Subject: Walking, dancing spaceman robot for next year's range

Hello,

We sell toys under our own brand and have them made under contract. We need a battery-powered toy robot: a spaceman that walks and dances for children from three years up. It should walk forward by itself on a hard floor with legs and arms swinging, play a tune, and flash lights on its head, chest and shoulders. One hand throws moving coloured spots round a dark room; the other is a closed fist. There is no remote control. The look is white armour with blue trim.

We plan for 100,000 a year. This is a cheap toy, and cost matters more than refinement.

- With its arms down it is at most 240 mm tall and 200 mm wide, and weighs at most 400 g ready to play.
- It crosses a metre of smooth floor in 30 seconds or less, without falling over.
- It runs on 4.5 V from ordinary alkaline cells and draws no more than 2 W while it walks and plays. One set lasts at least three hours.
- A parent changes the cells with a screwdriver, and no loose screw may be left behind.

Children will hold a foot while it runs, and nothing may burn out or strip. They will also bend the legs: allow for 30 N at an ankle, sideways or fore and aft. They will want to pose the arms by hand, from hanging down to at least straight out in front, and the arms must still swing afterwards.

It has to pass EN 71-1 and EN 62115.

The factory moulds plastics and assembles by hand with screwdrivers and small presses. It has no paint shop, and we'll pay for moving side cores in three moulds at most.

Please send us a design we can quote from.

Regards,
Product manager, toys

**Design reasoning**

## What the brief asks of the drive

A metre in 30 s is 33 mm/s. Three loads matter:

- **Walking.** A 355 g toy weighs 3.5 N. With floor friction of 0.3, the drag is about 1 N at the feet.
- **A held foot.** The motor keeps turning, so something must give way before it stalls.
- **A bent leg.** The load is 30 N at the ankle, some 74 mm below the hip.

## Walking without balancing

| Question | Chosen | Weighed against it | Why it loses |
|---|---|---|---|
| Gait | Shuffle on one-way wheels | Stepping from foot to foot | Neither sole reaches the toy's middle, so the body would have to lean over each foot in turn |
| Travel | Legs push, ratchets hold | Driven wheels in the shoes | The drive would have to pass a moving hip and ankle |
| Motion | One motor for legs and arms | Separate motors | A second motor and gear train, and limbs that drift out of step |
| Motor position | Upright, with a crown gear | Lying across | Shaft, can and tags are 38 mm long; there is 34 mm between the leg levers |
| Feet | Kept level by a second link | Rigid ankles | A 74 mm shoe tilted by 7.9° has its heel and toe 10 mm apart in height |
| Cells | Three AA | Three AAA | About 1 Ah at 0.4 A is 2.5 h, short of three |

Each leg hangs on a hip shaft 95 mm above the floor. A crank 18 mm higher, with 2.5 mm throw, rocks it by about atan(2.5/18) = 7.9° each way. The two cranks stand half a turn apart. Over a 73.7 mm leg, a foot strokes 20.3 mm.

Each foot has two 12 mm rubbery wheels on a 13-tooth ratchet. A pawl drops in by its own weight, so the foot rolls forward but grips when pushed back. Up to one tooth, 2.9 mm of travel, is lost per stroke. A crank turn therefore gives 2 × 17.4 = 35 mm.

## From 9,000 rpm to a stride

A 130-size motor drives an 8:28 crown stage and three 10:32 stages, 115:1 in all. The crank turns at 78 rpm, and the toy walks at about 45 mm/s.

- **Needed:** 1 N × 73 mm at the hip, / 18 × 2.5, is 10 mN m at the crank. The arms add about 2 mN m each.
- **Available:** 0.7 mN m × 115 × 62% = 50 mN m. The rest covers friction in slots and plain bearings.
- **At stall:** about 150 mN m, which is what a held foot would otherwise meet.

So the output gear is free on the crankshaft and drives through ten 45° dogs, held in by a spring. The spring gives 10.5 N seated and 13 N lifted. At a mean radius of 4.5 mm and friction of 0.2, the dogs start to lift at 10.5 × 4.5 × 1.5 = 71 mN m and jump at about 88.

## Legs that a child will bend

The clutch can't help at the end of a stroke, where a leg pushes straight along the crank's throw. There, 30 N at the ankle becomes 30 × 73.7 / 18 = 123 N on the crank pin. With 7.8 mm of overhang, that is about 240 MPa in the 3.5 mm journal, so the crankshaft is C45 steel. Its ABS bearing sees about 25 MPa.

Sideways, 30 N puts 2.2 N m on the 4 mm hip shaft, or 350 MPa if it carries this alone. It is C45 too, and must be ordered cold-drawn or hardened and tempered: normalised C45 yields at about 340 MPa.

Each leg lever is one ABS channel from ankle to arm drive, with a 2.6 mm web and flanges. Pulled sideways, it sees about 20 MPa above the knee. If the hip shaft works alone, the edges of the lever's 7.3 mm bore see 6 × 2,211 / (4 × 7.3²) = 62 MPa, above ABS's yield of about 45 MPa, so it needs a longer boss or a steel bush before release. The narrow strips beside the crank's slot that take a fore-and-aft pull are still to be worked out and tested. The leg's white shells only close round it.

The levelling link hangs 12 mm ahead of the lever and parallel to it. Skids under the toe share the floor with the wheels. One under the heel stands 0.45 mm clear and stops the toy tipping back.

## Arms that swing and can still be posed

A pin on top of each leg lever works a rocker on the shoulder's axis, about 12° each way, so each arm swings against the leg on its side. The arm grips the rocker's hub through an O-ring squeezed by 0.3 mm. I estimate that it slips at 70 mN m, against the 9 mN m of the arm's weight. Stops on the torso limit the arm to 30° back and 115° forward, so forcing it further loads the drive only up to that slip. The elbow is a fixed bend.

## Light, sound and wires

The dome has 72 facets, each with a convex face behind it. Behind them, a small board lights a red, a green and a blue LED in turn and in pairs. Single LEDs light the visor, chest, shoulders and belt badge. A 23 mm speaker sits behind holes in the back of the helmet.

The motor takes 1 A at the start and the slide switch is rated at 0.5 A. The switch therefore feeds only the electronics and the gate of a MOSFET, which carries the motor. A diode guards against reversed cells, and there are resettable fuses for the supply and the motor.

Wires reach the arms through the rockers' hollow hubs, inside sleeves of 4 mm bore, with slack for the swing. The head's run through the neck. None enter the legs.

## Pieces for 100,000 a year

At this volume moulds pay for themselves, and each piece should leave its mould finished but for its gate.

| Pieces | Material | Process | What it asks of the shape |
|---|---|---|---|
| Body, limb and shoe shells | White ABS | Injection moulding | Walls of about 1.5 mm, draft, halves that open straight |
| Crest, chest panel, toe insets, forearm block, dome collar | Blue ABS | Injection moulding | Separate pieces, as there is no paint shop |
| Fist halves; switch knob | Black ABS; red ABS | Injection moulding | Straight pull |
| Gearbox, leg levers, links | ABS | Injection moulding | Long bores tapered, or formed by a pin from each side |
| Gears, clutch plate, cranks, rockers, ratchets, pawls | Acetal | Injection moulding | Round gear roots, straight pull |
| Visor, lenses; dome | Smoked PC; clear PC | Injection moulding | Hidden flanges or tabs for gates and cement; the shoulder lenses are gated at the tip |
| Wheels | TPE | Injection moulding | Hexagon bore, pressed on the ratchet |
| Crankshaft, hip shaft; foot pins | C45; C10C steel | Cold heading, clip grooves rolled, zinc plated | Round steps, a flat for each crank |
| Contacts; springs | DC01; spring steel | Stamping; coiling | Tabs that fold behind the bay |
| Two boards | FR4 | Etched and soldered | Main board straddles the gearbox |

Only the torso's rear and the sole need side cores. Shoes, soles, wheels and cranks are the same left and right.

Bought parts are mainly the motor, speaker, switch, LEDs, O-rings, clips, gear pins, link shaft, sleeves and screws. All 28 ordinary screws are 2.3 × 8, so a bench needs one driver.

## Building it face down

1. Load one gearbox half with motor, gears and crankshaft, close it, press on the cranks, and press the two shafts through.
2. Pin lever and link to each sole, thread the shoe down over them, and close the leg shells.
3. Hang the legs on the hip shaft and push on their clips.
4. Lay the chest on its face and lay in the drive. Hook each arm on its lever's pin and swing it into its seat.
5. Add the head, plug in the wires, and fit the back with four screws.

The same four screws open the toy for repair. The battery door has two tabs and one captive screw. Its 5.2 mm of thread leaves the boss while the neck still holds it in the door.

## Check against the brief

| Target | Verdict |
|---|---|
| 240 mm tall, 200 mm wide | Met: 211 mm at mid-stride, 180 mm |
| 400 g ready to play | Met: 355 g with cells |
| A metre in 30 s | Met by calculation at 4.5 V: 22 s. Speed falls with voltage, to 30 s at about 3.7 V on the motor under the same load; part-used cells and grip on real floors to be tested |
| Doesn't fall over | To be tested |
| 4.5 V, 2 W | To be tested: about 0.4 A × 4.5 V = 1.8 W on average, with higher peaks from the speaker and lamps, up to (0.27 + 0.35) A × 4.5 V = 2.8 W. If the buyer's 2 W covers peaks, these must be turned down |
| Three hours | To be tested: about 2 Ah / 0.4 A = 5 h |
| Cells changed with a screwdriver, no loose screw | Met: the screw's 2.3 mm thread can't pull through the door's 1.9 mm hole |
| Held foot | To be tested: the clutch slips below stall |
| 30 N at an ankle | Not met yet: the hip bore must change first; other stresses, as above, to be tested |
| Arms posed to straight out in front | Range met: 115°. Swinging afterwards to be tested, as the ring's slip is an estimate |
| Tune, lights, moving spots | To be tested: the speaker and boards are drawn, but the boards' chips and LEDs are only named, and loudness and brightness aren't shown |
| EN 71-1, EN 62115 | To be tested |
| No paint; side cores in three moulds | Met: no paint, two moulds |
| Cheap | Not costed |

These weak spots also stay open:

- The link's bores have 0.12 mm of play, which over 12 mm lets the toy nod by 0.6° either way.
- The clutch gives no protection at the end of a stroke, so shafts and levers must be proved to carry a bend there.
- While it slips, the motor draws up to 0.6 A. Its fuse holds 0.35 A and trips at 0.75 A, so a long hold may switch the motor off for a while. If it doesn't, the motor's heat at 0.6 A must be measured.
- Each rocker is kept on its lever's pin only by a rib 0.4 mm away.

design.py (build123d, millimetres) builds the pieces and their assembly, and ends with product, the parts list, where each made piece names the folder of its shop programs. Its other words: bodies: what moves as one, the first standing still; joins: how the copies of a body hold; joints: a tree, each at 0 in the pose drawn; stops: copies that meet at the end of a range; loops: pins that close a linkage; couples: gears, screws, belts and cables; followers: pushed along until they touch; rolls: how it runs on the floor; cables: drawn only; order: each copy with the way it comes from, and how far; show: about six seconds of the product at work; set: formed after fitting; along: threaded on before the wire is fixed; yearly: how many are made in a year; spec: the ratings, loads, sizes and flows of such a product; turn: leaves its place by turning; drives: what moves each axis. Part 1 of 3:

FILE: design.py
"""Walking spaceman toy robot: one motor rocks both legs and both arms, and ratchet wheels turn the stride into travel.

Left is +x: the arm with the light dome. Shells are drawn where they stand when the toy is upright."""

import math
from bisect import bisect
from functools import cache
from itertools import accumulate

from build123d import *


# ---- Mouldings and their screws ----
WALL = 1.5
DRAFT = 1
RIB_DRAFT = 0.6
SHUT_OFF = 3  # draft where the mould's halves meet on each other
BED, TRIM_RISE = 0.5, 0.8  # trim lies this deep in its shell and stands this far proud
CEMENT = 0.04  # bond line under trim and lenses
PLAY = 0.2  # on the diameter of moulded running fits
PIVOT_PLAY = 0.12  # on steel pins that carry gears or keep the toy upright; the core pins of these bores are lapped to size
SHAFT_PRESS, CASE_PRESS = 0.08, 0.04  # of a steel shaft in acetal, and in the gearbox's ABS
SCREW_D, PILOT_D, CLEAR_D = 2.3, 1.8, 2.6
BOSS_D, SPIGOT_D, WELL_D, TUBE_D = 4.4, 3.8, 4.9, 7.2
SPIGOT, SEAT = 1, 2.5  # from the seam to a boss's tip, and to the screw's head

# ---- Axes, as y and z; all but the motor's run along x ----
HIP = (5, 95)
ANKLE = (HIP[0], 22)
LINK_SPAN = 12  # the levelling link hangs this far ahead of the leg lever; the weight takes up the lever's play, and the link's lets the toy nod by 0.6 degrees either way
LINK, TOE_PIN = (HIP[0] - LINK_SPAN, HIP[1]), (ANKLE[0] - LINK_SPAN, ANKLE[1])
CRANK_RISE, THROW = 18, 2.5
CRANK = (HIP[0], HIP[1] + CRANK_RISE)
STRIDE = math.degrees(math.atan(THROW / CRANK_RISE))  # each hip swings this far either way
LEG_LENGTH = (HIP[1] - ANKLE[1]) / math.cos(math.radians(STRIDE))  # the toy stands at the end of a stride
SHOULDER = (0, 155)
ROCKER_PIN_RISE = 37.5  # on the leg lever, over the hip; it swings the arm 12 degrees either way
AXLE, PAWL = (12, 6), (19, 12)
LEG_X = 26  # seam of the legs, middle of the shoes
LIFT = {1: 0.5, -1: 17.5}  # left and right shoulder as posed by hand, forward from hanging
ELBOW = (61.3, -24.2)  # x, and z from the shoulder's axis
BEND, SPLAY, ROLL = 34, 16, 25  # the forearm points forward and outward, and is turned on its own axis

# ---- Helmet. Rows: z, half width, front, back, fullness. Outlines: x, z, corner radius ----
HELMET = [(171.4, 12.5, -13, 11.5, 2.2), (173.4, 15.7, -16, 14.5, 2.2), (177, 17.7, -17.8, 16.8, 2.2), (183, 18.4, -18.8, 18.3, 2.2), (189, 18.3, -19.2, 19, 2.15), (209.2, 18.3, -19.2, 19, 2.15)]
CROWN_DEPTH = 19
VISOR = [(3.4, 177.2), (4.3, 175.9), (13.1, 177.7, 0.6), (12.1, 180.7, 0.6), (14.2, 183, 4), (15.1, 186.5, 5), (14.6, 190.2, 0.6)]
VISOR_BACK = -9.6
BROW = [(16, 190.5), (15.4, 195, 2), (12.5, 197.2, 3)]
CHIN = [(4, 171.9), (2.6, 176.9)]
CREST_HALF, CREST_Z = 5, 204.2
EAR_Z = 191.8
EAR = [(0, 19.9), (1, 19.9), (3.4, 20.1), (3.8, 20.7), (5.4, 20.5), (6.9, 19.1), (7.3, 17.2), (0, 17.2)]  # radius, x
NECK_HALF, NECK_DEPTH = 6.5, 4
HELMET_SCREW = (0, 202.4)
SPEAKER_D, SPEAKER_Y, SPEAKER_Z = 23, 9, 186.4
BAFFLE, SOUND_HOLE_D, SOUND_PITCH = (10.2, 11.3), 2, 3.8  # radii of the closed ring that the speaker's rim is cemented on; 19 holes inside it
FACE_LED = (0, -10, 184)

# ---- Torso ----
CHEST = [(107.7, 27.9, -17.9, 17, 2.55), (118, 28.3, -18, 17, 2.55), (128, 30.8, -18.6, 17.5, 2.55), (140, 31.8, -20.2, 18, 2.5), (151, 31.5, -20.8, 18, 2.5), (157, 31, -19, 17.5, 2.6), (162, 30.4, -15.8, 16.5, 2.8), (167, 29.5, -11.5, 14.5, 3), (171, 28.3, -6.5, 11, 3.2), (173.3, 26.5, -2.6, 6, 3.2)]
PELVIS_HALF = 11.1
PELVIS = {-1: [(0, 83), (-11.8, 83.6, 5), (-13, 98.5), (-17.2, 104), (-17.2, 112), (0, 112)], 1: [(0, 83), (15, 83.6, 7), (16.8, 100), (16.8, 112), (0, 112)]}  # y, z
BELT_Z = (108.2, 113.6, 117.4)
APRON = [(6, 85.2, 4), (10.4, 105), (10.4, 111.5)]
APRON_PLATE = [(3.8, 87.6, 3), (6.4, 104), (6.6, 109)]
APRON_PANEL, APRON_BARS = [(2.2, 90, 0.5), (3, 99.6, 0.5)], (91.8, 94.8, 97.8)  # sunk, with three raised bars
BELT_RIVET = (6, 111)  # y either side of the seam, z
BUCKLE = [(0, 100.6), (7, 105.3, 1), (7.8, 113.3)]
BADGE = [(2.4, 106.4, 2.4), (5.3, 110.5, 5), (5, 116.4, 2.5)]
FLANK_PANEL = [(17, 118), (19, 122.5, 4), (25, 125.5, 10), (29, 133), (29, 118)]
BELT_LED, BELT_LED_SIZE = (0, -17.6, 110.2), (3, 2, 4)  # it glows through the badge
SOCKET_X, SOCKET_R = 33.2, 19.8
NECK_Z = 171.2
PANEL = [(2.2, 128.8, 2), (8.3, 134.3, 8), (10.8, 142, 12), (9.9, 150.6, 1), (18, 159.5, 20), (22.3, 167), (23.8, 175), (17.3, 175), (14, 167.5, 14), (6, 162.3, 12)]
PANEL_RIM = [(3, 126.6, 3), (10.3, 132.8, 8), (13.1, 142, 12), (12.4, 149.8, 1), (20.3, 158.3), (21.5, 162), (16, 160), (7, 152)]
PANEL_TOP_Y = -5.5
PANEL_PEGS, PEG_TIP_Y = [(-8, 155), (8, 155)], -16.5
LENS_Z, LENS_D, LENS_SEAT_Y = 142.6, 12, -17.8
TORSO_SCREWS = [(x, z) for z in (123.5, 160) for x in (-12.9, 12.9)]
SWITCH = (-25.6, 0, 130.5)  # middle of its body
SWITCH_SIZE, SWITCH_STEM, SWITCH_TRAVEL = (4.4, 8.6, 4.7), 1.5, 2
BOARD_T, BOARD_Y, BOARD_Z, BOARD_SCREW_X, BOARD_HOLE_D = 1.6, -11, 145, 13.5, 2.7
BOARD_OUTLINE = [(9.7, -10.3, 1), (9.7, -18.3, 0.5), (17.5, -18.3, 0.5), (17.5, 12, 0.5)]  # its left half; a leg with a socket runs down each side of the gearbox
SEAT_FLARE = 26  # lead-in of the front half's seats for the arms

# ---- Backpack with a bay for three AA cells (IEC LR6) ----
PACK_HALF, PACK_Y, PACK_Z = 24.8, 35.7, (107.6, 173)
RIDGE_PADS = [(6.5, 12.5), (17, 21.5)]  # on top of the backpack, from x to x
BAY_HALF, BAY_Y, BAY_Z = 22.3, 19.5, (109.3, 164.9)
CELL_D, CELL_LENGTH, CELL_PITCH = 14.3, 50.3, 14.7
CELL_Y = BAY_Y + CELL_D / 2 + 0.1
CONTACT_T, CONTACT_H, TAB_W, TAB_LEG, TAB_SLOT, EYE_D = 0.4, 13.6, 3, 3.2, 1.1, 1.2
TABS = {1: (-3.6, 0.9, 60), 2: (0, 1.15, 90)}  # each contact's tab passes the bay's floor and is folded behind it. By the number of cells: x, straight length, fold
CONTACTS = {1: ((0, -1), (1, 1)), 2: ((0, 0.5), (1, -0.5))}  # the end of the bay, and the place across it in cell pitches
PIP_D, PIP_H = 2.6, 0.5  # reaches the shortest plus cap; the flat end of a reversed cell stops on the keepers, 0.6 short of it
SPRING_D, SPRING_WIRE = 5.5, 0.5  # 5 N on each cell
SPRING_LENGTH = BAY_Z[1] - BAY_Z[0] - 2 * CONTACT_T - PIP_H - CELL_LENGTH
DOOR_Y = PACK_Y - WALL
DOOR_SCREW, DOOR_TAB_X = (0, 167.5), CELL_PITCH / 2
DOOR_SCREW_LENGTH, DOOR_SCREW_NECK = 12, (1.6, 6.8)  # diameter and length of its neck: the 5.2 of thread is out of the boss before it meets the door, so it stays there
DOOR_BOSS_DEPTH = DOOR_SCREW_LENGTH + 0.6

# ---- Gearbox: 8:28 crown stage and three 10:32 spur stages, 115:1 ----
MODULE, MOTOR_TEETH, CROWN_TEETH, PINION_TEETH, WHEEL_TEETH = 0.5, 8, 28, 10, 32
PINION_SHIFT, WHEEL_SHIFT, ROOT_ROUND = 0.3, -0.2, 0.14
CENTRES = MODULE * ((PINION_TEETH + WHEEL_TEETH) / 2 + PINION_SHIFT + WHEEL_SHIFT)
WHEEL_R, TIP_ROOM = MODULE * (WHEEL_TEETH / 2 + 1 + WHEEL_SHIFT), 0.45  # to a wheel's tips, and the room beyond them
THIRD, CROWN = (CRANK[0] - CENTRES, CRANK[1]), (CRANK[0], CRANK[1] + 11.5)
SECOND_BEARING = math.atan2(CROWN[1] - THIRD[1], CROWN[0] - THIRD[0]) + math.acos(math.dist(THIRD, CROWN) / (2 * CENTRES))
SECOND = (THIRD[0] + CENTRES * math.cos(SECOND_BEARING), THIRD[1] + CENTRES * math.sin(SECOND_BEARING))
WHEEL_W, OUTPUT_W, OUTPUT_X = 1.8, 3.6, 1.6
GEAR_ENDS = {CROWN: (-4.2, 0.7), SECOND: (-1.2, 7.35), THIRD: (1.1, 7.35)}  # x; the third gear has its wheel on the left, the others on the right
MOTOR_Z, MOTOR_SHAFT = CROWN[1] + 13.6, 9.5  # the shaft ends 1 mm over the crown gear's pinion
CASE_HALF, CASE_WALL, CASE_TOP = 9, 1.3, MOTOR_Z + 26.45
CASE = [(-10.6, 91.2, 3), (9, 91.2, 3), (9, 103.2, 1), (15.3, 107, 5), (15.3, 131), (16.5, 133), (16.5, CASE_TOP, 1.5), (-6.5, CASE_TOP, 1.5), (-6.5, 133.9, 0.8), (-15.7, 133.9, 8), (-15.7, 107, 6), (-10.6, 102.6, 1)]
CASE_RIBS = {-1: ((116, 126), -15.8), 1: ((140, 160), 16.6)}  # in the torso's front and rear: from z to z, and y
CASE_SCREWS = [((0, 88.6), (0, 92)), ((12.2, 100.3), (8.3, 100.3)), ((-9.1, 161), (-5.8, 161))]  # screw, and the foot of its ear
VENTS = [(CROWN[0] + y, MOTOR_Z + 5, MOTOR_Z + 20) for y in (-4.5, 0, 4.5)]  # slots beside the motor: y, from z to z
GEAR_PIN_D, GEAR_PIN_LENGTH, GEAR_BOSS_D, GEAR_PAD_D = 2, 16, 3.9, 3.3  # a gear that ends at the wall has only a low pad
GEAR_PINS = {CROWN: 0, SECOND: 1.3, THIRD: 2}  # x of the middle of each

# ---- Crankshaft and slip clutch ----
# The output gear is free on the shaft, and a spring holds its dogs in those of a plate that is pressed on. They lift at 0.07 N m and jump at 0.09, so a held foot doesn't stall the motor
JOURNAL_D, BARREL_D, CRANKSHAFT_END, FLAT_Y = 3.5, 4, 15.8, 1.15  # one flat at each end, square to the throw: the cranks go on only half a turn apart
BEARING_X, BEARING_D = 10.4, 6.6
SHAFT_COLLAR_D, SHAFT_COLLAR_X = 5.8, (-7.55, -6.55)
DOGS, DOG_R, DOG_H, DOG_FLANK = 10, (3.5, 5.6), 0.6, 45
GEAR_WEB, GEAR_HUB = 1.1, (8.4, 1.9)  # diameter and length of the hub that the spring bears on
PLATE_X = (OUTPUT_X + GEAR_WEB + 0.1, OUTPUT_X + OUTPUT_W)
CLUTCH_SPRING_D, CLUTCH_WIRE, CLUTCH_COILS, CLUTCH_FREE = 5.7, 0.7, 4, 8.4  # 10.5 N seated, 13 N lifted
CLUTCH_SPRING_LENGTH = OUTPUT_X - GEAR_HUB[1] - SHAFT_COLLAR_X[1]
CRANK_PIN_D, CRANK_HUB_D, CRANK_DISC_D, ROCKER_PIN_D = 4.6, 7, 10.4, 3

LEVER_X, BAR = 17, 2.6  # inner face and thickness of its web
HIP_SHAFT_D, HIP_SHAFT_END, LINK_SHAFT_D, LINK_SHAFT_END = 4, 26.5, 3, 27.5
HIP_BAR_R, HIP_BOSS_D, HIP_BOSS_X = 3.5, 8.6, 24.3
HIP_WAIST_X = (LEVER_X + HIP_BOSS_X) / 2
CLIP_GROOVE_D, CLIP_D, CLIP_T, CLIP_X = 3.2, 7, 0.6, HIP_BOSS_X + 0.1  # DIN 6799 E-clip, pushed on through the top of the thigh
CLIP_GROOVE = (CLIP_X, CLIP_X + CLIP_T + 0.05)
LEVER = [(26, 2.1, 7.9), (30, 1.6, 7.9), (37, 0.8, 7.2), (47, -2.8, 5.8), (54, -5, 4.2), (59, -5.9, 2.9), (71.5, -6.2, 3.7), (78, -5, 5.9), (84, -3.2, 8.1), (90, -1.8, 9.6), (95, -1.4, 10.3), (101, -1.2, 10.3), (106, -0.5, 10.5), (123, -0.3, 10.3)]  # z, front, back
LEVER_DEPTH = [(LEG_X - 0.1, 80), (28, 84), (28, 96), (21.9, 107), (21.9, 117), (LEVER_X + BAR + 0.5, 122)]  # x of its flanges' edges, z
LEVER_POCKETS, KNEE_EYE_D = [(26.3, 42, 2.1), (44, 59.6, 2.1), (71, 82.3, 2.9)], 11.2  # from z, to z, thickness of the flanges
LEVER_CORES, LEVER_CORE_D = [(1.3, 90.2), (7.1, 89.5)], 1.9  # they thin the knot under the hip
GRIPS = [(3, 43), (3.4, 86.3)]  # where the leg's halves clamp the lever
ROCKER_X, ROCKER_T = LEVER_X + BAR + 0.3, 1.8
GUIDE_X, GUIDE_Z, GUIDE_LEAD = ROCKER_X + ROCKER_T + 0.4, (134, 135), (0.8, 1.5)  # a rib in the back keeps each rocker on its lever's pin: its edge, from z to z, and its lead-in across and along
LINK_X, LINK_W, LINK_BOSS = (LEG_X + 0.4, LEG_X + 4), 3, (5.6, 21.5)  # diameter and inner end of its upper eye
LINK_BOW = [(0, 0), (0.3, -18), (3.5, -54), (3.5, -63)]  # y and z from that eye: it bows back past the shin's screw and the shoe's collar

# ---- Leg. Rows: z, front, back, inside, outside, fullness ----
THIGH = ((66, -17.7, 5, 13, 39.5, 2.9), (67.8, -19.4, 6.5, 11.7, 40.5, 2.9), (75, -19.5, 9, 11.6, 40.4, 3), (86, -19.2, 13, 11.6, 39.2, 3), (96, -17.2, 14.5, 11.6, 37, 2.9), (102, -13, 14, 11.8, 34.3, 2.7), (105, -7.5, 12.5, 13, 31.5, 2.5), (106.3, -2, 10.5, 16, 29, 2.4))
KNEE_NECK = tuple((z, -15, 4, 14.8, 37.5, 2.8) for z in (58, 65, 72))
SHIN = ((20, -11, 24.5, 9, 48, 3.3), (27, -11.2, 24, 9.2, 47.8, 3.3), (34, -11.7, 22, 9.7, 47, 3.1), (41, -12.8, 18.5, 10.6, 44.8, 2.8), (48, -14.5, 13.5, 11.6, 41.5, 2.7), (54, -16.6, 9, 11.8, 40, 2.7), (60, -18.9, 6.8, 11.4, 41, 2.7), (63.6, -17, 5.5, 13, 39.3, 2.7))
SHIN_PLATES = [(48.5, 51, 0.4), (39, 43, 0.8)]  # top edge at the front and the back, and how far it stands proud
SHIN_HEM = {1: [(-20, 38), (-10, 36.2, 5), (-7.3, 30.7, 8), (-4.7, 21.8)], -1: [(-20, 38), (-9.5, 35.7, 5), (-6.3, 31, 8), (-4.2, 24.3)]}  # outside and inside, as far as its tip
KNEE, ANKLE_BOSS = (1.7, 65.3), (7, 22)
ANKLE_BOSS_BACK, ANKLE_BOSS_HEIGHTS = 15.8, {1: (21.6, 25.9), -1: (17.6, 20.7)}  # from the seam: its back; rim and face, outside and inside
LEG_SCREWS = [KNEE, (-10.4, 45.8)]
THIGH_PAD = Pos(41, -0.5, 87) * Rot(0, -10, 0)

# ---- Shoe. Rows: y, half width, height over the seam, fullness ----
SHOE = [(-40.5, 23.6, 17.5, 2.25), (-13, 24.6, 21.6, 2.25), (-4, 24.6, 23.4, 2.5), (8, 24, 24, 2.9), (18, 22.8, 20.5, 3), (33.5, 21.2, 13, 3)]
TOE_DEPTH, HEEL_DEPTH = 25.5, 10
SHOE_SEAM, SHOE_RAKE = 6, -0.08  # the seam's height at y = 0, and its slope
SOLE_Z, SOLE_BELLY = 1.2, 12
SOLE_LINE = ((-30, 9), (-22, 0.5))  # a panel line down each side of the toe: y, z
SCOOP_X = 13.4
SHOE_TOP = [(-12, 37.3), (18, 30)]  # the collar's edge falls toward the heel
TOE_CREASES = [((9.6, -26.8), (20.2, -22.7)), ((19.6, -24.8), (15.6, -32.8))]
TOE_CAP = [(26, -45), (26, -10.5), (22.5, -11), (20.3, -15.5, 3), (16, -18, 5), (11.5, -23.5, 10), (0, -25, 30)]
TOE_INSET = [(6.6, -32.6, 0.5), (8.2, -27, 0.5), (0, -26.3, 30)]
SHOE_SCREWS = [((-12, -18), 7.8), ((12, -18), 7.8), ((0, 26.4), 5.8)]  # with the height of each joint
CHEEK = (9.3, 11.3)
PIN_D, PIN_LENGTH, PIN_CHAMFER = 2.5, 22.4, 0.3
TYRE_D, TYRE_W, RATCHET_W, RATCHET_HEX = 2 * AXLE[1], 5.6, 6.4, 5
RATCHET_TEETH, RATCHET_R = 13, (3.4, 4.3)
PAWL_LIFT, PAWL_STOP = 20, (15.3, 14.25)  # a rib in the shoe (y, z) keeps the pawl from falling over when the toy is turned up
SKIDS = [((-7, -27), (-7, -23), 0), ((7, -27), (7, -23), 0), ((-5, 31), (5, 31), 0.45)]  # ends and height; the heel's only keeps the toy from tipping back

# ---- Shoulder, about its axis. Rows: z, inside, outside, front, back, fullness ----
ARMOUR = [(-21.8, 31, 44.5, -19.5, 15, 2.3), (-2, 30, 53, -22, 17.5, 2.3), (6, 30.5, 55.3, -22.2, 18, 2.3), (26.3, 31, 56, -22, 17, 2.3)]
DELTOID = [(-19.5, 36, 48.5, -15, 11, 2.4), (-3, 39, 56, -16.5, 13, 2.4), (7, 40, 60, -16.5, 14, 2.3), (21.5, 42, 60.4, -15, 13.5, 2.2)]
DELTOID_ROLL = [(43, -15), (50, -9, 12), (57, 2.5, 20), (64, 7), (64, 25), (43, 25)]  # its upper roll stands proud, and carries a band along the seam
ARM_X = SOCKET_X + 0.5
UPPER_ARM_LEAN, BALL_R, BALL_TOP = 14, 12.5, 3.9
SHOULDER_LENS = [(38.4, 18.9, 5.8), (51.8, 18.9, 6.4), (49.2, 3, 40), (44, -10.8, 2.9), (39, -10.8, 2.6), (37.8, 3, 60)]
LENS_BUMPS = [(44.5, 11.3, -19.6, 9.5), (43.3, 1.8, -21.6, 8), (42, -5.6, -21, 5.2)]  # x, z, y of its foot, diameter
SHOULDER_LED = (44.5, -13.5, 10)
SHOULDER_SCREWS = [(42.5, -11.5), (52.3, 6)]
KEY_SLOT = ((-1.8, -7.1), (3.9, -5.4))  # in the ball, from the elbow, for the forearm's key
HUB_D, STUB_D, WIRE_WAY_D, SLEEVE_LENGTH = 14, 8, 5, 20
FLANGE_R, FLANGE_X = 13, (29.1, 31.4)
RING_X, RING_BORE, RING_CORD, RING_SQUEEZE = 33, 7.5, 1.5, 0.3  # the friction ring slips at about 70 mN m, seven times what the arm's weight and swing ask
HUB_END = ARM_X + WALL
ARM_RANGE = (-30, 115)  # forward from hanging; the stops are on the torso, so the drive feels no more of a hand than that slip
STOP_R, STOP_HALF = 9, 1.5  # floor of the notch in the flange; half the thickness of the rib behind the shoulder's axis

# ---- Forearm, down its own axis from the elbow: radius, z ----
BALL_Z = -2  # where the forearm grips the ball of the upper arm
BARREL = [(14.8, BALL_Z + 0.8), (17.3, -19), (15.5, -36.6)]
DISC_Z = -20.2
DISC = [(0, 18.3), (1, 18.3), (4, 18.45), (4.4, 18.9), (5.4, 18.8), (6.1, 18.2), (6.4, 15), (0, 15)]  # on each side: radius, x
FOREARM_SCREWS = [(0, -19.2), (0, -30)]
BLOCK_STEPS = [  # half width, side view
    (3.4, [(-12, -6.8), (-17.6, -7), (-18.8, -14.5), (-12, -14.5)]),
    (5.2, [(-12, -13.2), (-19.6, -14), (-21.6, -25.2), (-19, -25.9), (-12, -26)]),
    (5.3, [(-12, -24.5), (-19, -24.5), (-19.3, -26.6), (-21.7, -30.4), (-18.2, -42.5), (-12, -43)]),
    (3.8, [(-12, -30.6), (-22.6, -31.4), (-19.3, -41.7), (-12, -42.1)])]
BLOCK_PIVOT_Z = -18.9
BLOCK_POCKET = [(-10, -15.6), (-18.2, -15.6), (-19.8, -23.6), (-17.6, -24.6), (-17.6, -27.6), (-20.2, -31.6), (-17.6, -40.5), (-10, -40.8)]
BLOCK_PEGS = [(0, -12.5), (0, -25)]
COLLAR_R, COLLAR_Z = 16, (BARREL[-1][1], -46.1)
SNOUT_R, SNOUT_Z = 14.4, -43
DOME_R, DOME_Z = 13.2, -46
DOME_FACETS = [(6, 18), (12, 34), (18, 49), (18, 63), (18, 77)]  # facets in each ring, and their slope
LENSLET_R, LENSLET_RISE = 13, 0.3  # a convex face behind each facet focuses the LEDs, 22 away, into spots
LAMP_BOARD_D, LAMP_BOARD_FLAT, LAMP_BOARD_T, LAMP_BOARD_Z = 28, 12.8, 1, -35.5
WRIST_Z = -44.2
WRIST = (6, 8)  # half width and half height of the fist's neck
FIST = [(-9.3, -44.5, 1), (9.3, -44.5, 1), (12.3, -50, 3), (10.6, -60.8, 1.2), (-10.6, -60.8, 1.2), (-12, -50, 5)]
THUMB = [(-9.2, -45.2), (-2.5, -45.2), (-0.5, -48.6), (4.5, -50), (4.5, -53.6), (-3.5, -54.4), (-9.8, -51)]
HEEL_OF_HAND = [(0.5, -45.2), (8.6, -45.2), (11.4, -50), (10.5, -51.8), (6, -51.5), (5.5, -48.8), (1.5, -47.8)]
KNUCKLE_PLATE = [(-8.8, -45.2, 1), (8.8, -45.2, 1), (11.3, -50, 3), (10, -56.2, 1.5), (-10, -56.2, 1.5), (-11, -50, 3)]
FINGER_JOINTS = [(-62.3, -59.6, 3.2), (-61.6, -56.8, 7.9), (-55.9, -52.6, 7.8)]  # from z, to z, height; the last is on the palm only
FINGER_PITCH = 5.3
FIST_PEGS = [(-5.5, -53), (5.5, -53)]


# ======== Shapes that many pieces use ========

def point(axis, u, v, w):
    """The point w along the axis; u and v are the other two coordinates in their usual order."""
    return Vector({"x": (w, u, v), "y": (u, w, v), "z": (u, v, w)}[axis])


def mirrored(half):
    """A symmetric outline from its right half."""
    return [*half, *((-p[0], *p[1:]) for p in reversed(half) if p[0])]


def rect(u0, u1, v0, v1, r=0):
    return [(u0, v0, r), (u1, v0, r), (u1, v1, r), (u0, v1, r)]


def outline(corners, axis, w, grow=0):
    """A closed outline through corners (u, v, radius), moved outward by grow."""
    spots = [Vector(c[0], c[1]) for c in corners]
    hand = math.copysign(1, sum(a.cross(b).Z for a, b in zip(spots, spots[1:] + spots[:1])))
    runs = []
    for before, here, after, corner in zip(spots[-1:] + spots, spots, spots[1:] + spots[:1], corners):
        a, b = (here - before).normalized(), (after - here).normalized()
        turn = math.atan2(a.cross(b).Z, a.dot(b))
        tip = here + Vector(a.Y + b.Y, -a.X - b.X) * (hand * grow / (1 + a.dot(b)))
        r = max(corner[2] + grow * hand * math.copysign(1, turn), 0.1) if len(corner) > 2 and corner[2] else 0
        back = r * math.tan(abs(turn) / 2)
        runs.append([tip - a * back, tip + (b - a).normalized() * r * (1 / math.cos(turn / 2) - 1), tip + b * back] if r else [tip])
    runs = [[point(axis, p.X, p.Y, w) for p in run] for run in runs]
    edges = []
    for run, following in zip(runs, runs[1:] + runs[:1]):
        edges += [Edge.make_three_point_arc(*run)] if len(run) > 1 else []
        edges.append(Edge.make_line(run[-1], following[0]))
    return Wire(edges)


def prism(corners, axis, start, end, draft=DRAFT, grow=0):
    """The outline drawn from start to end along the axis, narrowing by the draft (widening, if that is negative)."""
    foot = outline(corners, axis, start, grow)
    if not draft:
        return Solid.extrude(Face(foot), point(axis, 0, 0, end - start))
    return Solid.make_loft([foot, outline(corners, axis, end, grow - abs(end - start) * math.tan(math.radians(draft)))], ruled=True)


def box(x0, x1, y0, y1, z0, z1):
    return Solid.make_box(abs(x1 - x0), abs(y1 - y0), abs(z1 - z0), Plane((min(x0, x1), min(y0, y1), min(z0, z1))))


def post(axis, at, d, start, end, draft=0):
    """A round post or hole, d across at its start, narrowing by the draft."""
    way = point(axis, 0, 0, end - start)
    plane = Plane(point(axis, *at, start), point(axis, 1, 0, 0), way)
    if not draft:
        return Solid.make_cylinder(d / 2, way.length, plane)
    return Solid.make_cone(d / 2, d / 2 - way.length * math.tan(math.radians(draft)), way.length, plane)


def turned(profile, axis, at=(0, 0), seam=(1, 0), angle=360):
    """The profile (radius, place along the axis) turned about the axis; three points in a list are an arc."""
    runs = [[point(axis, at[0] + r * seam[0], at[1] + r * seam[1], w) for r, w in (p if isinstance(p, list) else [p])] for p in profile]
    edges = []
    for run, following in zip(runs, runs[1:] + runs[:1]):
        edges += [Edge.make_three_point_arc(*run)] if len(run) > 1 else []
        edges += [Edge.make_line(run[-1], following[0])] if run[-1] != following[0] else []
    return Solid.revolve(Face(Wire(edges)), angle, Axis(point(axis, *at, 0), point(axis, 0, 0, 1)))


def half_turned(profile, axis, side, at=(0, 0)):
    """The front (side -1) or back (side 1) half of a profile that is turned about x or z."""
    return turned(profile, axis, at, (side, 0) if axis == "z" else (0, -side), 180)


def beyond(axis, side, level=0):
    """All that lies on one side of a level."""
    return prism(rect(-300, 300, -300, 300), axis, level, level + side * 300, 0)


def rounded(end, following, depth):
    """Rows that close an end in a dome, which runs smoothly into the taper between the two given rows."""
    rows = []
    for f in (0.08, 0.2, 0.3, 0.4, 0.5, 0.6, 0.7, 0.8, 0.87, 0.93, 0.97, 0.99, 1):
        share = depth * (1 - math.sqrt(1 - f * f)) / (following[0] - end[0])
        s, a0, a1, high, n = (p + (q - p) * share for p, q in zip(end, following))
        rows.append((s, (a0 + a1 - (a1 - a0) * f) / 2, (a0 + a1 + (a1 - a0) * f) / 2, high * f, n))
    return rows


def even(rows, count=22):
    """Rows at even steps, on curves that pass through the given ones and never overshoot them."""
    steps = [math.hypot(b[0] - a[0], max(abs(v - u) for u, v in zip(a[1:4], b[1:4]))) for a, b in zip(rows, rows[1:])]
    rates = [[(v - u) / h for u, v in zip(a, b)] for a, b, h in zip(rows, rows[1:], steps)]
    slopes = [rates[0], *([2 * p * q / (p + q) if p * q > 0 else 0 for p, q in zip(a, b)] for a, b in zip(rates, rates[1:])), rates[-1]]
    ends, out = [0, *accumulate(steps)], []
    for i in range(count):
        s = ends[-1] * i / (count - 1)
        k = min(bisect(ends, s), len(steps)) - 1
        t, h = (s - ends[k]) / steps[k], steps[k]
        out.append([(1 + 2 * t) * (1 - t) ** 2 * a + t * (1 - t) ** 2 * h * p + t * t * (3 - 2 * t) * b + t * t * (t - 1) * h * q for a, b, p, q in zip(rows[k], rows[k + 1], slopes[k], slopes[k + 1])])
    return out


def arch(a0, a1, high, n):
    """Points at even steps over half a superellipse, whose feet lean in by the draft, and its direction at the feet."""
    centre, half = (a0 + a1) / 2, (a1 - a0) / 2
    lean = min(high * math.tan(math.radians(1.5 * DRAFT)), half / 2)
    turns = [k * math.pi / 200 for k in range(201)]
    rises = [0, *(math.sin(t) ** (2 / n) for t in turns[1:-1]), 0]
    fine = [(centre + (half - lean * r) * math.copysign(abs(math.cos(t)) ** (2 / n), math.cos(t)), high * r) for t, r in zip(turns, rises)]
    run = [0, *accumulate(math.dist(p, q) for p, q in zip(fine, fine[1:]))]
    spots = [(min(bisect(run, s), 200) - 1, s) for s in (run[-1] * k / 12 for k in range(13))]
    speed = run[-1] / 12 / math.hypot(lean, high)
    return [[p + (q - p) * (s - run[i]) / (run[i + 1] - run[i]) for p, q in zip(fine[i], fine[i + 1])] for i, s in spots], (-lean * speed, high * speed)


def hull(rows, along, pull, side, inset=0, domes=(0, 0), seam=0, rake=0):
    """A smooth half body that stands on its seam. Rows: place along it, from and to across it, height over the seam, fullness.
    It is moved inward by inset; each end is flat, or closed by a dome of the given depth."""
    across = next(a for a in "xyz" if a not in (along, pull))
    near = [(rows[max(k - 1, 0)], rows[min(k + 1, len(rows) - 1)]) for k in range(len(rows))]
    rows = [[r[0], *(r[i] + way * inset * math.hypot(1, (b[i] - a[i]) / (b[0] - a[0])) for i, way in ((1, 1), (2, -1), (3, -1))), r[4]] for r, (a, b) in zip(rows, near)]
    for way, depth in zip((1, -1), domes):
        first, *rest = rows[::way]
        edge = first[0] + way * inset
        if depth:
            rows = (rounded([edge, *first[1:]], rest[0], way * (depth - inset)) + rest)[::way]
        else:
            while way * (rest[0][0] - edge) < 0.3:
                first, *rest = rest
            share = (edge - first[0]) / (rest[0][0] - first[0]) if inset > 0 else 0
            rows = [[edge, *(p + (q - p) * share for p, q in zip(first[1:], rest[0][1:]))], *rest][::way]
    rows = even(rows)
    arches = []
    for k, (s, a0, a1, high, n) in enumerate(rows):
        tilt = math.tan(math.radians(DRAFT)) * (1 - 2 * k / (len(rows) - 1))
        place = lambda a, h, s=0, base=0: Vector(*({along: s + tilt * h, across: a, pull: base + side * h}[c] for c in "xyz"))
        spots, (lean, rise) = arch(a0, a1, high, n)
        arches.append(Edge.make_spline([place(a, h, s, seam + rake * s) for a, h in spots], [place(lean, rise), place(lean, -rise)], parameters=list(range(13)), scale=False))
    skin = Shell.make_loft([Wire([a]) for a in arches]).face()
    chords = [Edge.make_line(a @ 0, a @ 1) for a in (arches[0], arches[-1])]
    ends = [min(skin.edges(), key=lambda e: (e @ 0.5 - a @ 0.5).length) for a in (arches[0], arches[-1])]
    rims = [e for e in skin.edges() if e not in ends]
    return Solid(Shell([skin, Face(Wire([*rims, *chords])), *(Face(Wire([e, c])) for e, c in zip(ends, chords))]))


def upright(rows, side, inset=0, domes=(0, 0)):
    """The front (side -1) or back (side 1) of a symmetric body. Rows: z, half width, front, back, fullness."""
    return hull([(z, -half, half, back if side > 0 else -front, n) for z, half, front, back, n in rows], "z", "y", side, inset, domes)


def flipped(shape):
    return shape.mirror(Plane.YZ)


def both(shape):
    return [shape, flipped(shape)]


def stadium(a, b, r):
    """The outline of a slot or bar with round ends of radius r, from a to b."""
    along = Vector(b[0] - a[0], b[1] - a[1]).normalized() * r
    corners = [Vector(*p) + along * way + Vector(-along.Y, along.X) * hand for p, way, hand in ((a, -1, -1), (b, 1, -1), (b, 1, 1), (a, -1, 1))]
    return [(p.X, p.Y, r - 0.05) for p in corners]


def polygon(sides, across, turn=0):
    """A regular outline, measured across its flats."""
    r = across / 2 / math.cos(math.pi / sides)
    return [(r * math.cos(a), r * math.sin(a)) for a in (math.radians(turn + 360 * k / sides) for k in range(sides))]


def boss(axis, at, seam, side, length=30):
    """A boss for a tapping screw, cored right down to the wall."""
    return post(axis, at, BOSS_D, seam, seam + side * length, -RIB_DRAFT) - post(axis, at, PILOT_D, seam, seam + side * min(length, 22), RIB_DRAFT)


def spigot(axis, at, seam, side):
    """A boss's tip, which finds the other half."""
    tip = seam - side * SPIGOT
    return turned([(PILOT_D / 2, seam), (SPIGOT_D / 2, seam), (SPIGOT_D / 2, tip + side * 0.3), (SPIGOT_D / 2 - 0.3, tip), (PILOT_D / 2, tip)], axis, at)


def well_tube(axis, at, seam, side, length=30):
    return post(axis, at, TUBE_D, seam, seam + side * length, -RIB_DRAFT)


def well(axis, at, seam, side, length=40):
    """The recess for the spigot, the screw's hole, and the way down to its head."""
    steps = [(0, -1), ((SPIGOT_D + PLAY) / 2, -1), ((SPIGOT_D + PLAY) / 2, SPIGOT), (CLEAR_D / 2, SPIGOT), (CLEAR_D / 2, SEAT), (WELL_D / 2, SEAT), (WELL_D / 2 + length * math.tan(math.radians(RIB_DRAFT)), length), (0, length)]
    return turned([(r, seam + side * w) for r, w in steps], axis, at)


def waisted(axis, at, d, start, waist, end):
    """A long bore, which a pin from each half of the mould forms: d across where they meet."""
    r = lambda w: d / 2 + abs(w - waist) * math.tan(math.radians(RIB_DRAFT))
    return turned([(0, start), (r(start), start), (r(waist), waist), (r(end), end), (0, end)], axis, at)


def lamp_socket(at, length):
    """A tube that takes a 3 mm LED from behind."""
    x, y, z = at
    return post("y", (x, z), 5.2, y, y - length, -RIB_DRAFT) - post("y", (x, z), 3 + CEMENT, y, y - length)


def teeth(count, shift=0.0, addendum=1, backlash=0.06):
    """The face of an involute gear, 20 degrees, with round roots and one tooth on +x."""
    pitch, pressure = MODULE * count / 2, math.radians(20)
    base, root, tip = pitch * math.cos(pressure), pitch + MODULE * (shift - 1.25), pitch + MODULE * (shift + addendum)
    involute = lambda a: math.tan(a) - a
    half = lambda r: (MODULE * (math.pi / 2 + 2 * shift * math.tan(pressure)) - backlash) / (2 * pitch) + involute(pressure) - involute(math.acos(min(base / r, 1)))
    foot = root + ROOT_ROUND
    low, step = max(base, foot), 2 * math.pi / count
    runs = []
    for k in range(count):
        polar = lambda r, a: Vector(r * math.cos(k * step + a), r * math.sin(k * step + a))
        runs += [[polar(r, way * half(r)) for r in (low, (low + tip) / 2, tip)[::-way]] for way in (-1, 1)]
        runs.append([polar(foot, half(foot)), polar(root, step / 2), polar(foot, step - half(foot))])
    edges = []
    for run, following in zip(runs, runs[1:] + runs[:1]):
        edges.append(Edge.make_three_point_arc(*run))
        edges += [Edge.make_line(run[-1], following[0])] if run[-1] != following[0] else []
    return Face(Wire(edges))


def other_hand(part):
    with BuildPart() as twin:
        add(flipped(part))
    return twin.part


# ======== Head. A skin is half of a body; moved inward by a wall, it is the room inside ========

@cache
def helmet_skin(side, inset=0):
    return upright(HELMET, side, inset, (0, CROWN_DEPTH))


def helmet_outside(side):
    neck = mirrored([(9, NECK_Z - 3.3), (9, NECK_Z - 1.7), (NECK_HALF, NECK_Z - 1.7), (NECK_HALF, NECK_Z + 1)])
    with BuildPart() as helmet:
        add(helmet_skin(side))
        for x in (-9.6, 9.6):  # panel lines beside the crest
            add(prism(rect(x - 0.55, x + 0.55, 200.5, 212), "y", side * 22, -side, RIB_DRAFT) - helmet_skin(side, 0.3), mode=Mode.SUBTRACT)
        add(both(half_turned(EAR, "x", side, (0, EAR_Z))))
        add(prism(neck, "y", 0, side * NECK_DEPTH))
    return helmet.part


def neck_way(side):
    return prism(rect(-4.8, 4.8, NECK_Z - 4, NECK_Z + 3), "y", 0, side * 2.5)


def crest_bed(grow=0):
    return prism(rect(-CREST_HALF, CREST_HALF, CREST_Z, 215), "y", 0, -20, 0, grow)


def visor_window(grow=0, back=-7):
    return prism(mirrored(VISOR), "y", back, -22, 0, grow)


def make_helmet_front():
    with BuildPart() as shell:
        add(helmet_outside(-1))
        add(prism(mirrored(BROW), "y", -6, -22) & helmet_skin(-1, -0.4))
        add(visor_window(0.9) & helmet_skin(-1, -0.25))  # lip round the visor
        add(prism(mirrored(CHIN), "y", -12, -20) & helmet_skin(-1, -0.9))
        add([prism(rect(-1.7, 1.7, z - 0.4, z + 0.4), "y", -12, -20, 0) - helmet_skin(-1, -0.55) for z in (174, 175.6)], mode=Mode.SUBTRACT)  # vents in the chin
        add([rib for z in (-2.4, -0.8, 0.8, 2.4) for rib in both(prism([(19, -7.5), (20.4, -4.3), (23, -4.3), (23, -7.5)], "z", EAR_Z + z - 0.3, EAR_Z + z + 0.3, 0))], mode=Mode.SUBTRACT)
        add(helmet_skin(-1, WALL) - boss("y", HELMET_SCREW, 0, -1), mode=Mode.SUBTRACT)
        add(crest_bed(0.1) - helmet_skin(-1, BED), mode=Mode.SUBTRACT)
        add([visor_window(), neck_way(-1)], mode=Mode.SUBTRACT)
        add(spigot("y", HELMET_SCREW, 0, -1))
    return shell.part


def make_helmet_rear():
    r, (inner, outer), lean = SPEAKER_D / 2 + CEMENT, BAFFLE, 11 * math.tan(math.radians(DRAFT))
    baffle = turned([(inner, SPEAKER_Y), (outer, SPEAKER_Y), (outer + lean, SPEAKER_Y + 11), (inner - lean, SPEAKER_Y + 11)], "y", (0, SPEAKER_Z))
    rib = prism([(r - 0.7, 20), (r - 0.7, SPEAKER_Y + 0.2), (r, SPEAKER_Y + 0.2), (r + 0.1, SPEAKER_Y - 2), (r + 1.5, SPEAKER_Y - 2), (r + 1.8, 20)], "z", -1, 1, 0)
    rib &= prism(rect(0, 20, -0.55, 0.55), "y", SPEAKER_Y - 2, 20, -RIB_DRAFT)
    ribs = [Pos(0, 0, SPEAKER_Z) * Rot(0, a, 0) * rib for a in (45, 135, 225, 315)]
    holes = [(0, 0), *polygon(6, math.sqrt(3) * SOUND_PITCH), *polygon(6, 3 * SOUND_PITCH, 30), *polygon(6, 2 * math.sqrt(3) * SOUND_PITCH)]
    with BuildPart() as shell:
        add(helmet_outside(1))
        add(prism(rect(-CREST_HALF, CREST_HALF, 198.6, 215), "y", 0, 22) & helmet_skin(1, -TRIM_RISE))
        add(helmet_skin(1, WALL).cut(well_tube("y", HELMET_SCREW, 0, 1), baffle, *ribs), mode=Mode.SUBTRACT)
        add([well("y", HELMET_SCREW, 0, 1), neck_way(1)], mode=Mode.SUBTRACT)
        add([post("y", (x, SPEAKER_Z + z), SOUND_HOLE_D, 12, 21) for x, z in holes], mode=Mode.SUBTRACT)
    return shell.part


def make_crest():
    with BuildPart() as crest:
        add(crest_bed() & helmet_skin(-1, -TRIM_RISE))
        add(helmet_skin(-1, BED - CEMENT), mode=Mode.SUBTRACT)
        add(prism(rect(-3.2, 3.2, -9.6, -5.6, 0.6), "z", 200, 215, 0) - helmet_skin(-1, 0.25 - TRIM_RISE), mode=Mode.SUBTRACT)
    return crest.part


def make_visor():
    tabs = [prism(rect(-8, 8, *z, 1), "y", -7, -22, 0) for z in ((188.5, 192.5), (175, 179))]
    with BuildPart() as visor:
        add(visor_window(-0.1, VISOR_BACK) & helmet_skin(-1, 0.45))
        add(helmet_skin(-1, 1.8), mode=Mode.SUBTRACT)
        add([(tab & helmet_skin(-1, WALL + CEMENT)) - helmet_skin(-1, 2.7) for tab in tabs])
        add(lamp_socket(FACE_LED, 7.5))
    return visor.part


# ======== Torso ========

@cache
def chest_skin(side, inset=0):
    return upright(CHEST, side, inset)


def saddle(side, inset=0):
    """The trough between the shoulders in which the helmet sits."""
    return prism(mirrored([(13, NECK_Z), (24, NECK_Z + 7)]), "y", -side, side * 40, -RIB_DRAFT, inset)


def apron(corners, foot, top, bevel, inset=0):
    """A plate on the pelvis, whose face leans out from y = foot at the crotch to y = top at the belt."""
    return prism(mirrored(corners), "y", -9, -21, bevel, 3 * math.tan(math.radians(bevel)) - inset) & prism([(0, 80), (foot + inset, 80), (top + inset, 110), (0, 110)], "x", -15, 15, 0)


@cache
def torso_skin(side, inset=0):
    r = SOCKET_R - inset
    socket = half_turned([(0, 21), [(r - 8, 21), (r - 2.4, 27.3), (r, 31.2)], [(r, 31.2), (r - 0.4, 32.8), (r - 1.6, 34)], (0, 34)], "x", side, SHOULDER)
    flanks = prism(rect(-SOCKET_X, SOCKET_X, 120, 190), "y", -side, side * 25, RIB_DRAFT, -inset)
    pelvis = prism([(y or -side * 3, *rest) for y, *rest in PELVIS[side]], "x", -15, 15, 0, -inset) & prism(rect(-PELVIS_HALF, PELVIS_HALF, 82.7, 120, 5), "y", 0, side * 20, RIB_DRAFT, -inset)
    with BuildPart() as torso:
        add(chest_skin(side, inset))
        add(pelvis)
        add(both(socket & flanks))
        if side < 0:
            add(apron(APRON, -14.6, -18.7, 8, inset))
        else:
            add(prism(rect(-PACK_HALF, PACK_HALF, *PACK_Z, 2.5), "y", 6, PACK_Y - 2 * inset, RIB_DRAFT, -inset))
        add(saddle(side, inset), mode=Mode.SUBTRACT)
    return torso.part


def torso_outside(side):
    low, split, high = BELT_Z
    with BuildPart() as torso:
        add(torso_skin(side))
        add(prism(rect(-40, 40, low, high), "y", 0, side * 22, RIB_DRAFT) & chest_skin(side, -0.7))
        add(prism(rect(-40, 40, low + 0.4, split), "y", 0, side * 22, RIB_DRAFT) & chest_skin(side, -1.2))
        add(both(post("x", (side * BELT_RIVET[0], BELT_RIVET[1]), 1.4, 27, 31) & chest_skin(side, -1.4)))
        add(both(half_turned([(0, 29.3), [(2.6, 29.3), (2, 31.1), (0, 32)]], "x", side, (0, 125))))  # stud on each flank
    return torso.part


def shoulder_seat(side, d, x0, x1):
    """Half a bearing on the shoulder's axis. The front half's is flared, so that an arm swings into it."""
    seat, r, a = post("x", SHOULDER, d, x0, x1), d / 2, math.radians(SEAT_FLARE)
    flare = [(SHOULDER[0] + y, SHOULDER[1] + way * z) for way in (1, -1) for y, z in ((-r * math.sin(a), r * math.cos(a)), (1, r / math.cos(a) + math.tan(a)))[::way]]
    return seat if side > 0 else seat + prism(flare, "x", x0, x1, 0)


def torso_notches(side):
    """Ways through the seam: neck, shoulder hubs, leg levers, the gearbox's hip bar, and a switch slot in each flank."""
    reach = SWITCH_TRAVEL / 2 + 2.45
    leaning = lambda x: prism(rect(0, x, 80, 170), "y", 0, side * 12, SHUT_OFF)
    hip_bar = prism(stadium(LINK, HIP, HIP_BAR_R + 0.1), "x", 9, 13, 0) & leaning(PELVIS_HALF + 0.8)
    lever = prism(rect(13.5, 23, 106.4, 110.5), "y", 0, 13.2 if side > 0 else -3.2, SHUT_OFF)
    switch = prism(rect(28.5, 32.5, SWITCH[2] - 2.05, SWITCH[2] + 2.05), "y", 0, side * reach, SHUT_OFF)
    hub = shoulder_seat(side, HUB_D + 2 * PLAY, 31, 35) & leaning(SOCKET_X + 0.7)
    return [prism(rect(-NECK_HALF, NECK_HALF, NECK_Z - 2, NECK_Z + 1), "y", 0, side * (NECK_DEPTH + 0.1), grow=0.1), *both(hip_bar), *both(lever), *both(switch), *both(hub)]


def torso_fittings(side):
    """Bearing and guide ribs for the arm rockers, ribs that steady the gearbox, the arms' stops, and the pocket for one end of the switch."""
    x, _, z = SWITCH
    w, length, h = (size / 2 + 0.05 for size in SWITCH_SIZE)
    rib = prism(rect(ROCKER_X - 1.6, ROCKER_X - 0.2, SHOULDER[1] - 5.7, SHOULDER[1] + 5.7), "y", 0, side * 22, -RIB_DRAFT) - shoulder_seat(side, STUB_D + PLAY, 15, 22)
    pocket = prism(rect(-33, x + w + 1, z - h - 1.2, z + h + 1.2), "y", side * 3.45, side * 18, -RIB_DRAFT)
    pocket = pocket.cut(box(x - w, x + w, 0, side * length, z - h, z + h), prism(rect(x - 1.1, x + 1.1, z - 1.1, z + 1.1), "y", 0, side * 18, RIB_DRAFT))
    heights, case_y = CASE_RIBS[side]
    steady = prism(rect(4.5, 5.5, *heights), "y", case_y, side * 22, -RIB_DRAFT)
    stop = prism(rect(FLANGE_X[0], SOCKET_X, SHOULDER[1] - STOP_HALF, SHOULDER[1] + STOP_HALF), "y", STOP_R + 0.3, 20, -RIB_DRAFT)
    across, along = GUIDE_LEAD
    lead_in = prism([(GUIDE_X + across, 0), (GUIDE_X - across, 2 * along), (GUIDE_X - across, 0)], "z", GUIDE_Z[0] - 1, GUIDE_Z[1] + 1, 0)
    guide = prism(rect(GUIDE_X, SOCKET_X, *GUIDE_Z), "y", 0, BAY_Y, -RIB_DRAFT) - lead_in
    return [*both(rib), *both(steady), *(both(stop) + both(guide) if side > 0 else []), pocket]


def panel_bed(grow=0):
    return prism(mirrored(PANEL), "y", PANEL_TOP_Y + grow, -25, 0, grow)


def make_torso_front():
    lamp_floor = BELT_LED[1] - BELT_LED_SIZE[1] / 2 - CEMENT
    inside = [*torso_fittings(-1), *(boss("y", at, 0, -1) for at in TORSO_SCREWS), *(boss("y", (x, BOARD_Z), BOARD_Y, -1, 12) for x in (-BOARD_SCREW_X, BOARD_SCREW_X))]
    inside.append(post("y", (0, LENS_Z), LENS_D + 3, LENS_SEAT_Y, -22))
    with BuildPart() as shell:
        add(torso_outside(-1))
        add(prism(mirrored(PANEL_RIM), "y", -10, -24, 0) & chest_skin(-1, -0.45))
        for flank in both(prism(FLANK_PANEL, "y", -24, -7, RIB_DRAFT) - chest_skin(-1, 0.4)):
            add(flank, mode=Mode.SUBTRACT)
        add(apron(APRON_PLATE, -15.6, -19.3, 10))
        add(prism(mirrored(BUCKLE), "y", -17.4, -19.7, 14))
        add(prism(mirrored(BADGE), "y", -17.8, -20.3, 18))
        add(prism(mirrored(APRON_PANEL), "y", -15, -21, -DRAFT) - apron(APRON_PLATE, -15.1, -18.8, 10), mode=Mode.SUBTRACT)
        add([prism(rect(-1.7, 1.7, z - 0.75, z + 0.75, 0.6), "y", -16, -20) & apron(APRON_PLATE, -15.55, -19.25, 10) for z in APRON_BARS])
        add(torso_skin(-1, WALL).cut(*inside), mode=Mode.SUBTRACT)
        add(panel_bed(0.1) - chest_skin(-1, BED), mode=Mode.SUBTRACT)
        add([post("y", (0, LENS_Z), LENS_D + PLAY, -16, -24), *(post("y", at, 2 + PLAY, -16, -24) for at in PANEL_PEGS)], mode=Mode.SUBTRACT)
        add(prism(rect(-2.1, 2.1, 107.6, 114.6, 0.5), "y", -14.5, lamp_floor), mode=Mode.SUBTRACT)  # pocket for the belt's LED
        add(prism(rect(-8.6, 8.6, 108.6, 110.2), "y", -15, -16.5), mode=Mode.SUBTRACT)  # joins the hollows of apron and chest
        add(prism(rect(-1.7, 1.7, 114, 130), "y", -15, -16.8), mode=Mode.SUBTRACT)  # groove for its wires
        add(torso_notches(-1), mode=Mode.SUBTRACT)
        add([spigot("y", at, 0, -1) for at in TORSO_SCREWS])
    return shell.part

def bay_block(wall):
    """The battery bay as the inside of the torso sees it."""
    return prism(rect(-40, 40, 100, BAY_Z[1] + wall), "y", BAY_Y - wall, 40, -RIB_DRAFT)


def door_outline():
    return mirrored([(BAY_HALF + 0.8, BAY_Z[0] + 0.2, 1), (BAY_HALF + 0.8, BAY_Z[1] + 1, 1), (3.8, BAY_Z[1] + 1), (3, DOOR_SCREW[1] + 2.4, 1.5)])


def door_slots(low=100):
    return both(box(DOOR_TAB_X - 2.7, DOOR_TAB_X + 2.7, DOOR_Y - 1.3, DOOR_Y + 0.35, BAY_Z[0] + 0.5, low))


def yoke():
    """The ridge on top of the backpack, behind the helmet."""
    return prism([(17, 170.5), (25, 174, 6), (PACK_Y - 3, 174, 3), (PACK_Y - 0.8, 170.5)], "x", -PACK_HALF + 2.2, PACK_HALF - 2.2, 0) - prism(rect(-5, 5, 15, 32, 1), "z", NECK_Z - 1, 176, -3)


def contact_places(cells):
    return [Pos(x * CELL_PITCH, BAY_Y, BAY_Z[end]) * Rot(0, 180 * end, 0) for end, x in CONTACTS[cells]]


def make_torso_rear():
    keeper = mirrored([(0.65, -0.5), (0.65, 0.5), (2, 0.5), (2, 1.55)])  # a T-rib: the contacts slide down behind it
    keepers = [prism([(x * CELL_PITCH + u, BAY_Z[end] + (1 - 2 * end) * v) for u, v in keeper], "y", BAY_Y - 0.1, BAY_Y + 8.5, RIB_DRAFT) for end, row in enumerate(((-1.5, -0.5, 1.5), (-1.5, 0.5, 1.5))) for x in row]
    neck, floor = PACK_Y - DOOR_SCREW_NECK[1], DOOR_Y - DOOR_BOSS_DEPTH + 1.3
    door_screw_hole = [(0, PACK_Y), (CLEAR_D / 2 + 0.15, PACK_Y), (CLEAR_D / 2, neck + 0.2), (PILOT_D / 2, neck), (PILOT_D / 2, floor), (0, floor)]
    with BuildPart() as shell:
        add(torso_outside(1))
        add(yoke())
        add([pad for xs in RIDGE_PADS for pad in both(prism(rect(*xs, 26.5, 31.5, 0.6), "z", 173.5, 174.5, 15))])
        add(torso_skin(1, WALL).cut(bay_block(WALL), post("y", DOOR_SCREW, BOSS_D + 1, DOOR_Y - DOOR_BOSS_DEPTH, PACK_Y), *torso_fittings(1), *(well_tube("y", at, 0, 1) for at in TORSO_SCREWS)), mode=Mode.SUBTRACT)
        add(prism(rect(-BAY_HALF, BAY_HALF, *BAY_Z, 0.5), "y", BAY_Y, PACK_Y, -RIB_DRAFT).cut(*keepers), mode=Mode.SUBTRACT)
        add(prism(door_outline(), "y", DOOR_Y, PACK_Y, 0, 0.15), mode=Mode.SUBTRACT)
        add([*door_slots(), turned(door_screw_hole, "y", DOOR_SCREW), *(well("y", at, 0, 1, BAY_Y + 1) for at in TORSO_SCREWS)], mode=Mode.SUBTRACT)
        add([place * box(x - TAB_W / 2 - 0.2, x + TAB_W / 2 + 0.2, -2, 1, 0, TAB_SLOT) for cells, (x, _, _) in TABS.items() for place in contact_places(cells)], mode=Mode.SUBTRACT)
        add(torso_notches(1), mode=Mode.SUBTRACT)
    return shell.part


def make_battery_door():
    with BuildPart() as door:
        add(prism(door_outline(), "y", DOOR_Y, PACK_Y))
        add(both(box(DOOR_TAB_X - 2.5, DOOR_TAB_X + 2.5, DOOR_Y - 0.9, DOOR_Y + 0.25, BAY_Z[0] - 1.2, BAY_Z[0] + 2.5)))
        add(box(-18, 18, DOOR_Y - 0.9, DOOR_Y, BAY_Z[1] - 1.1, BAY_Z[1] - 0.1))  # finds the top of the bay
        add(post("y", DOOR_SCREW, PILOT_D + 0.1, DOOR_Y, PACK_Y), mode=Mode.SUBTRACT)
        add([prism(rect(-6, 6, z, z + 1.2, 0.5), "y", PACK_Y - 0.3, PACK_Y, 0) for z in (155, 157.5, 160)], mode=Mode.SUBTRACT)  # thumb grip
    return door.part


def make_chest_panel():
    with BuildPart() as panel:
        add(panel_bed() & chest_skin(-1, -TRIM_RISE))
        add(chest_skin(-1, BED - CEMENT).cut(*(post("y", at, 2, PEG_TIP_Y, -24) for at in PANEL_PEGS)), mode=Mode.SUBTRACT)
        add(turned([(0, -16), (LENS_D / 2 + 0.1, -16), (LENS_D / 2 + 0.1, -20.7), (LENS_D / 2 + 3.9, -22.2), (0, -22.2)], "y", (0, LENS_Z)), mode=Mode.SUBTRACT)
    return panel.part


def make_chest_lens():
    r = LENS_D / 2
    with BuildPart() as lens:
        add(turned([(r - 1.2, -1), (r + 1.3, -1), (r + 1.3, 0), (r, 0), [(r - 0.05, 2.8), (3.3, 4.7), (0.4, 5.3)], (0, 5.3), (0, 4), [(0.4, 4), (2.7, 3.5), (r - 1.3, 2.2)]], "z"))
    return lens.part


def make_switch_knob():
    with BuildPart() as knob:
        with BuildSketch():
            RectangleRounded(5.4, 4, 0.5)
        extrude(amount=1)
        add(prism(rect(-1.65, 1.65, -2, 2, 0.5), "z", 1, 6.3))
        add([prism([(y, 6), (y + 0.4, 6.4), (y - 0.4, 6.4)], "x", -2, 2, 0) for y in (-0.9, 0, 0.9)], mode=Mode.SUBTRACT)  # grip
        with BuildSketch():
            Rectangle(SWITCH_STEM - 0.04, SWITCH_STEM - 0.04)  # pressed on the switch's stem
        extrude(amount=4.8, mode=Mode.SUBTRACT)
    return knob.part


def tab_length(cells):
    _, straight, fold = TABS[cells]
    return straight + 1.5 * CONTACT_T * math.radians(fold) + TAB_LEG


def contact_outline(cells):
    """The blank of a battery contact for one cell or for two, with its tab."""
    half, x = (cells * CELL_PITCH - 1.6) / 2, TABS[cells][0]
    tab = [(x + TAB_W / 2 * way, y, r) for way in (-1, 1) for y, r in ((0, 0.3), (-tab_length(cells), 0.5))[::-way]]
    return [*tab, (half, 0, 0.5), (half, CONTACT_H, 0.5), (-half, CONTACT_H, 0.5), (-half, 0, 0.5)]


CONTACT_EYE = (TABS[1][0], 1.4 - tab_length(1))  # in the blank: the wire is hooked through it


def pips(cells):
    return [((k - (cells - 1) / 2) * CELL_PITCH, CELL_Y - BAY_Y) for k in range(cells)]


def contact_blank(cells):
    """With a pip for each cell: it meets the plus cap, or centres the spring."""
    with BuildPart() as plate:
        extrude(Face(outline(contact_outline(cells), "z", 0)), CONTACT_T, (0, 0, 1))
        for z, mode in ((CONTACT_T, Mode.ADD), (0, Mode.SUBTRACT)):
            with Locations([(*at, z) for at in pips(cells)]):
                Cone(PIP_D / 2 + PIP_H, PIP_D / 2, PIP_H, align=(Align.CENTER, Align.CENTER, Align.MIN), mode=mode)
        if cells == 1:
            with Locations(CONTACT_EYE):
                Hole(EYE_D / 2)
    return plate.part


def tab_fold(cells):
    """Takes the end of the tab from the blank to where it stands when folded."""
    _, straight, fold = TABS[cells]
    return Pos(0, -straight, 2 * CONTACT_T) * Rot(-fold, 0, 0) * Pos(0, tab_length(cells) - TAB_LEG, -2 * CONTACT_T)


def folded_contact(cells):
    x, straight, fold = TABS[cells]
    blank, sides = contact_blank(cells), (x - TAB_W / 2, x + TAB_W / 2)
    knee = Solid.revolve(Face(outline(rect(*sides, 0, CONTACT_T), "y", -straight)), fold, Axis((0, -straight, 2 * CONTACT_T), (-1, 0, 0)))
    with BuildPart() as contact:
        add(blank & beyond("y", 1, -straight))
        add([knee, tab_fold(cells) * (blank & beyond("y", -1, TAB_LEG - tab_length(cells)))])
    return contact.part


def make_end_contact():
    return folded_contact(1)


def make_bridge_contact():
    return folded_contact(2)


def coil(d, wire, length):
    with BuildPart() as spring:
        with BuildSketch():
            Circle(d / 2)
            Circle(d / 2 - wire, mode=Mode.SUBTRACT)
        extrude(amount=length)
    return spring.part


def make_cell_spring():
    return coil(SPRING_D, SPRING_WIRE, SPRING_LENGTH)


def make_main_board():
    with BuildPart() as board:
        with BuildSketch():
            add(Face(outline(mirrored(BOARD_OUTLINE)[::-1], "z", 0)))
            with GridLocations(2 * BOARD_SCREW_X, 0, 2, 1):
                Circle(BOARD_HOLE_D / 2, mode=Mode.SUBTRACT)
        extrude(amount=BOARD_T, dir=(0, 0, 1))
    return board.part


# ======== Legs and feet; the left ones are drawn, side 1 is the outer half ========

@cache
def leg_hull(rows, side, inset=0):
    return hull([(z, front, back, outer - LEG_X if side > 0 else LEG_X - inner, n) for z, front, back, inner, outer, n in rows], "z", "x", side, inset, seam=LEG_X)
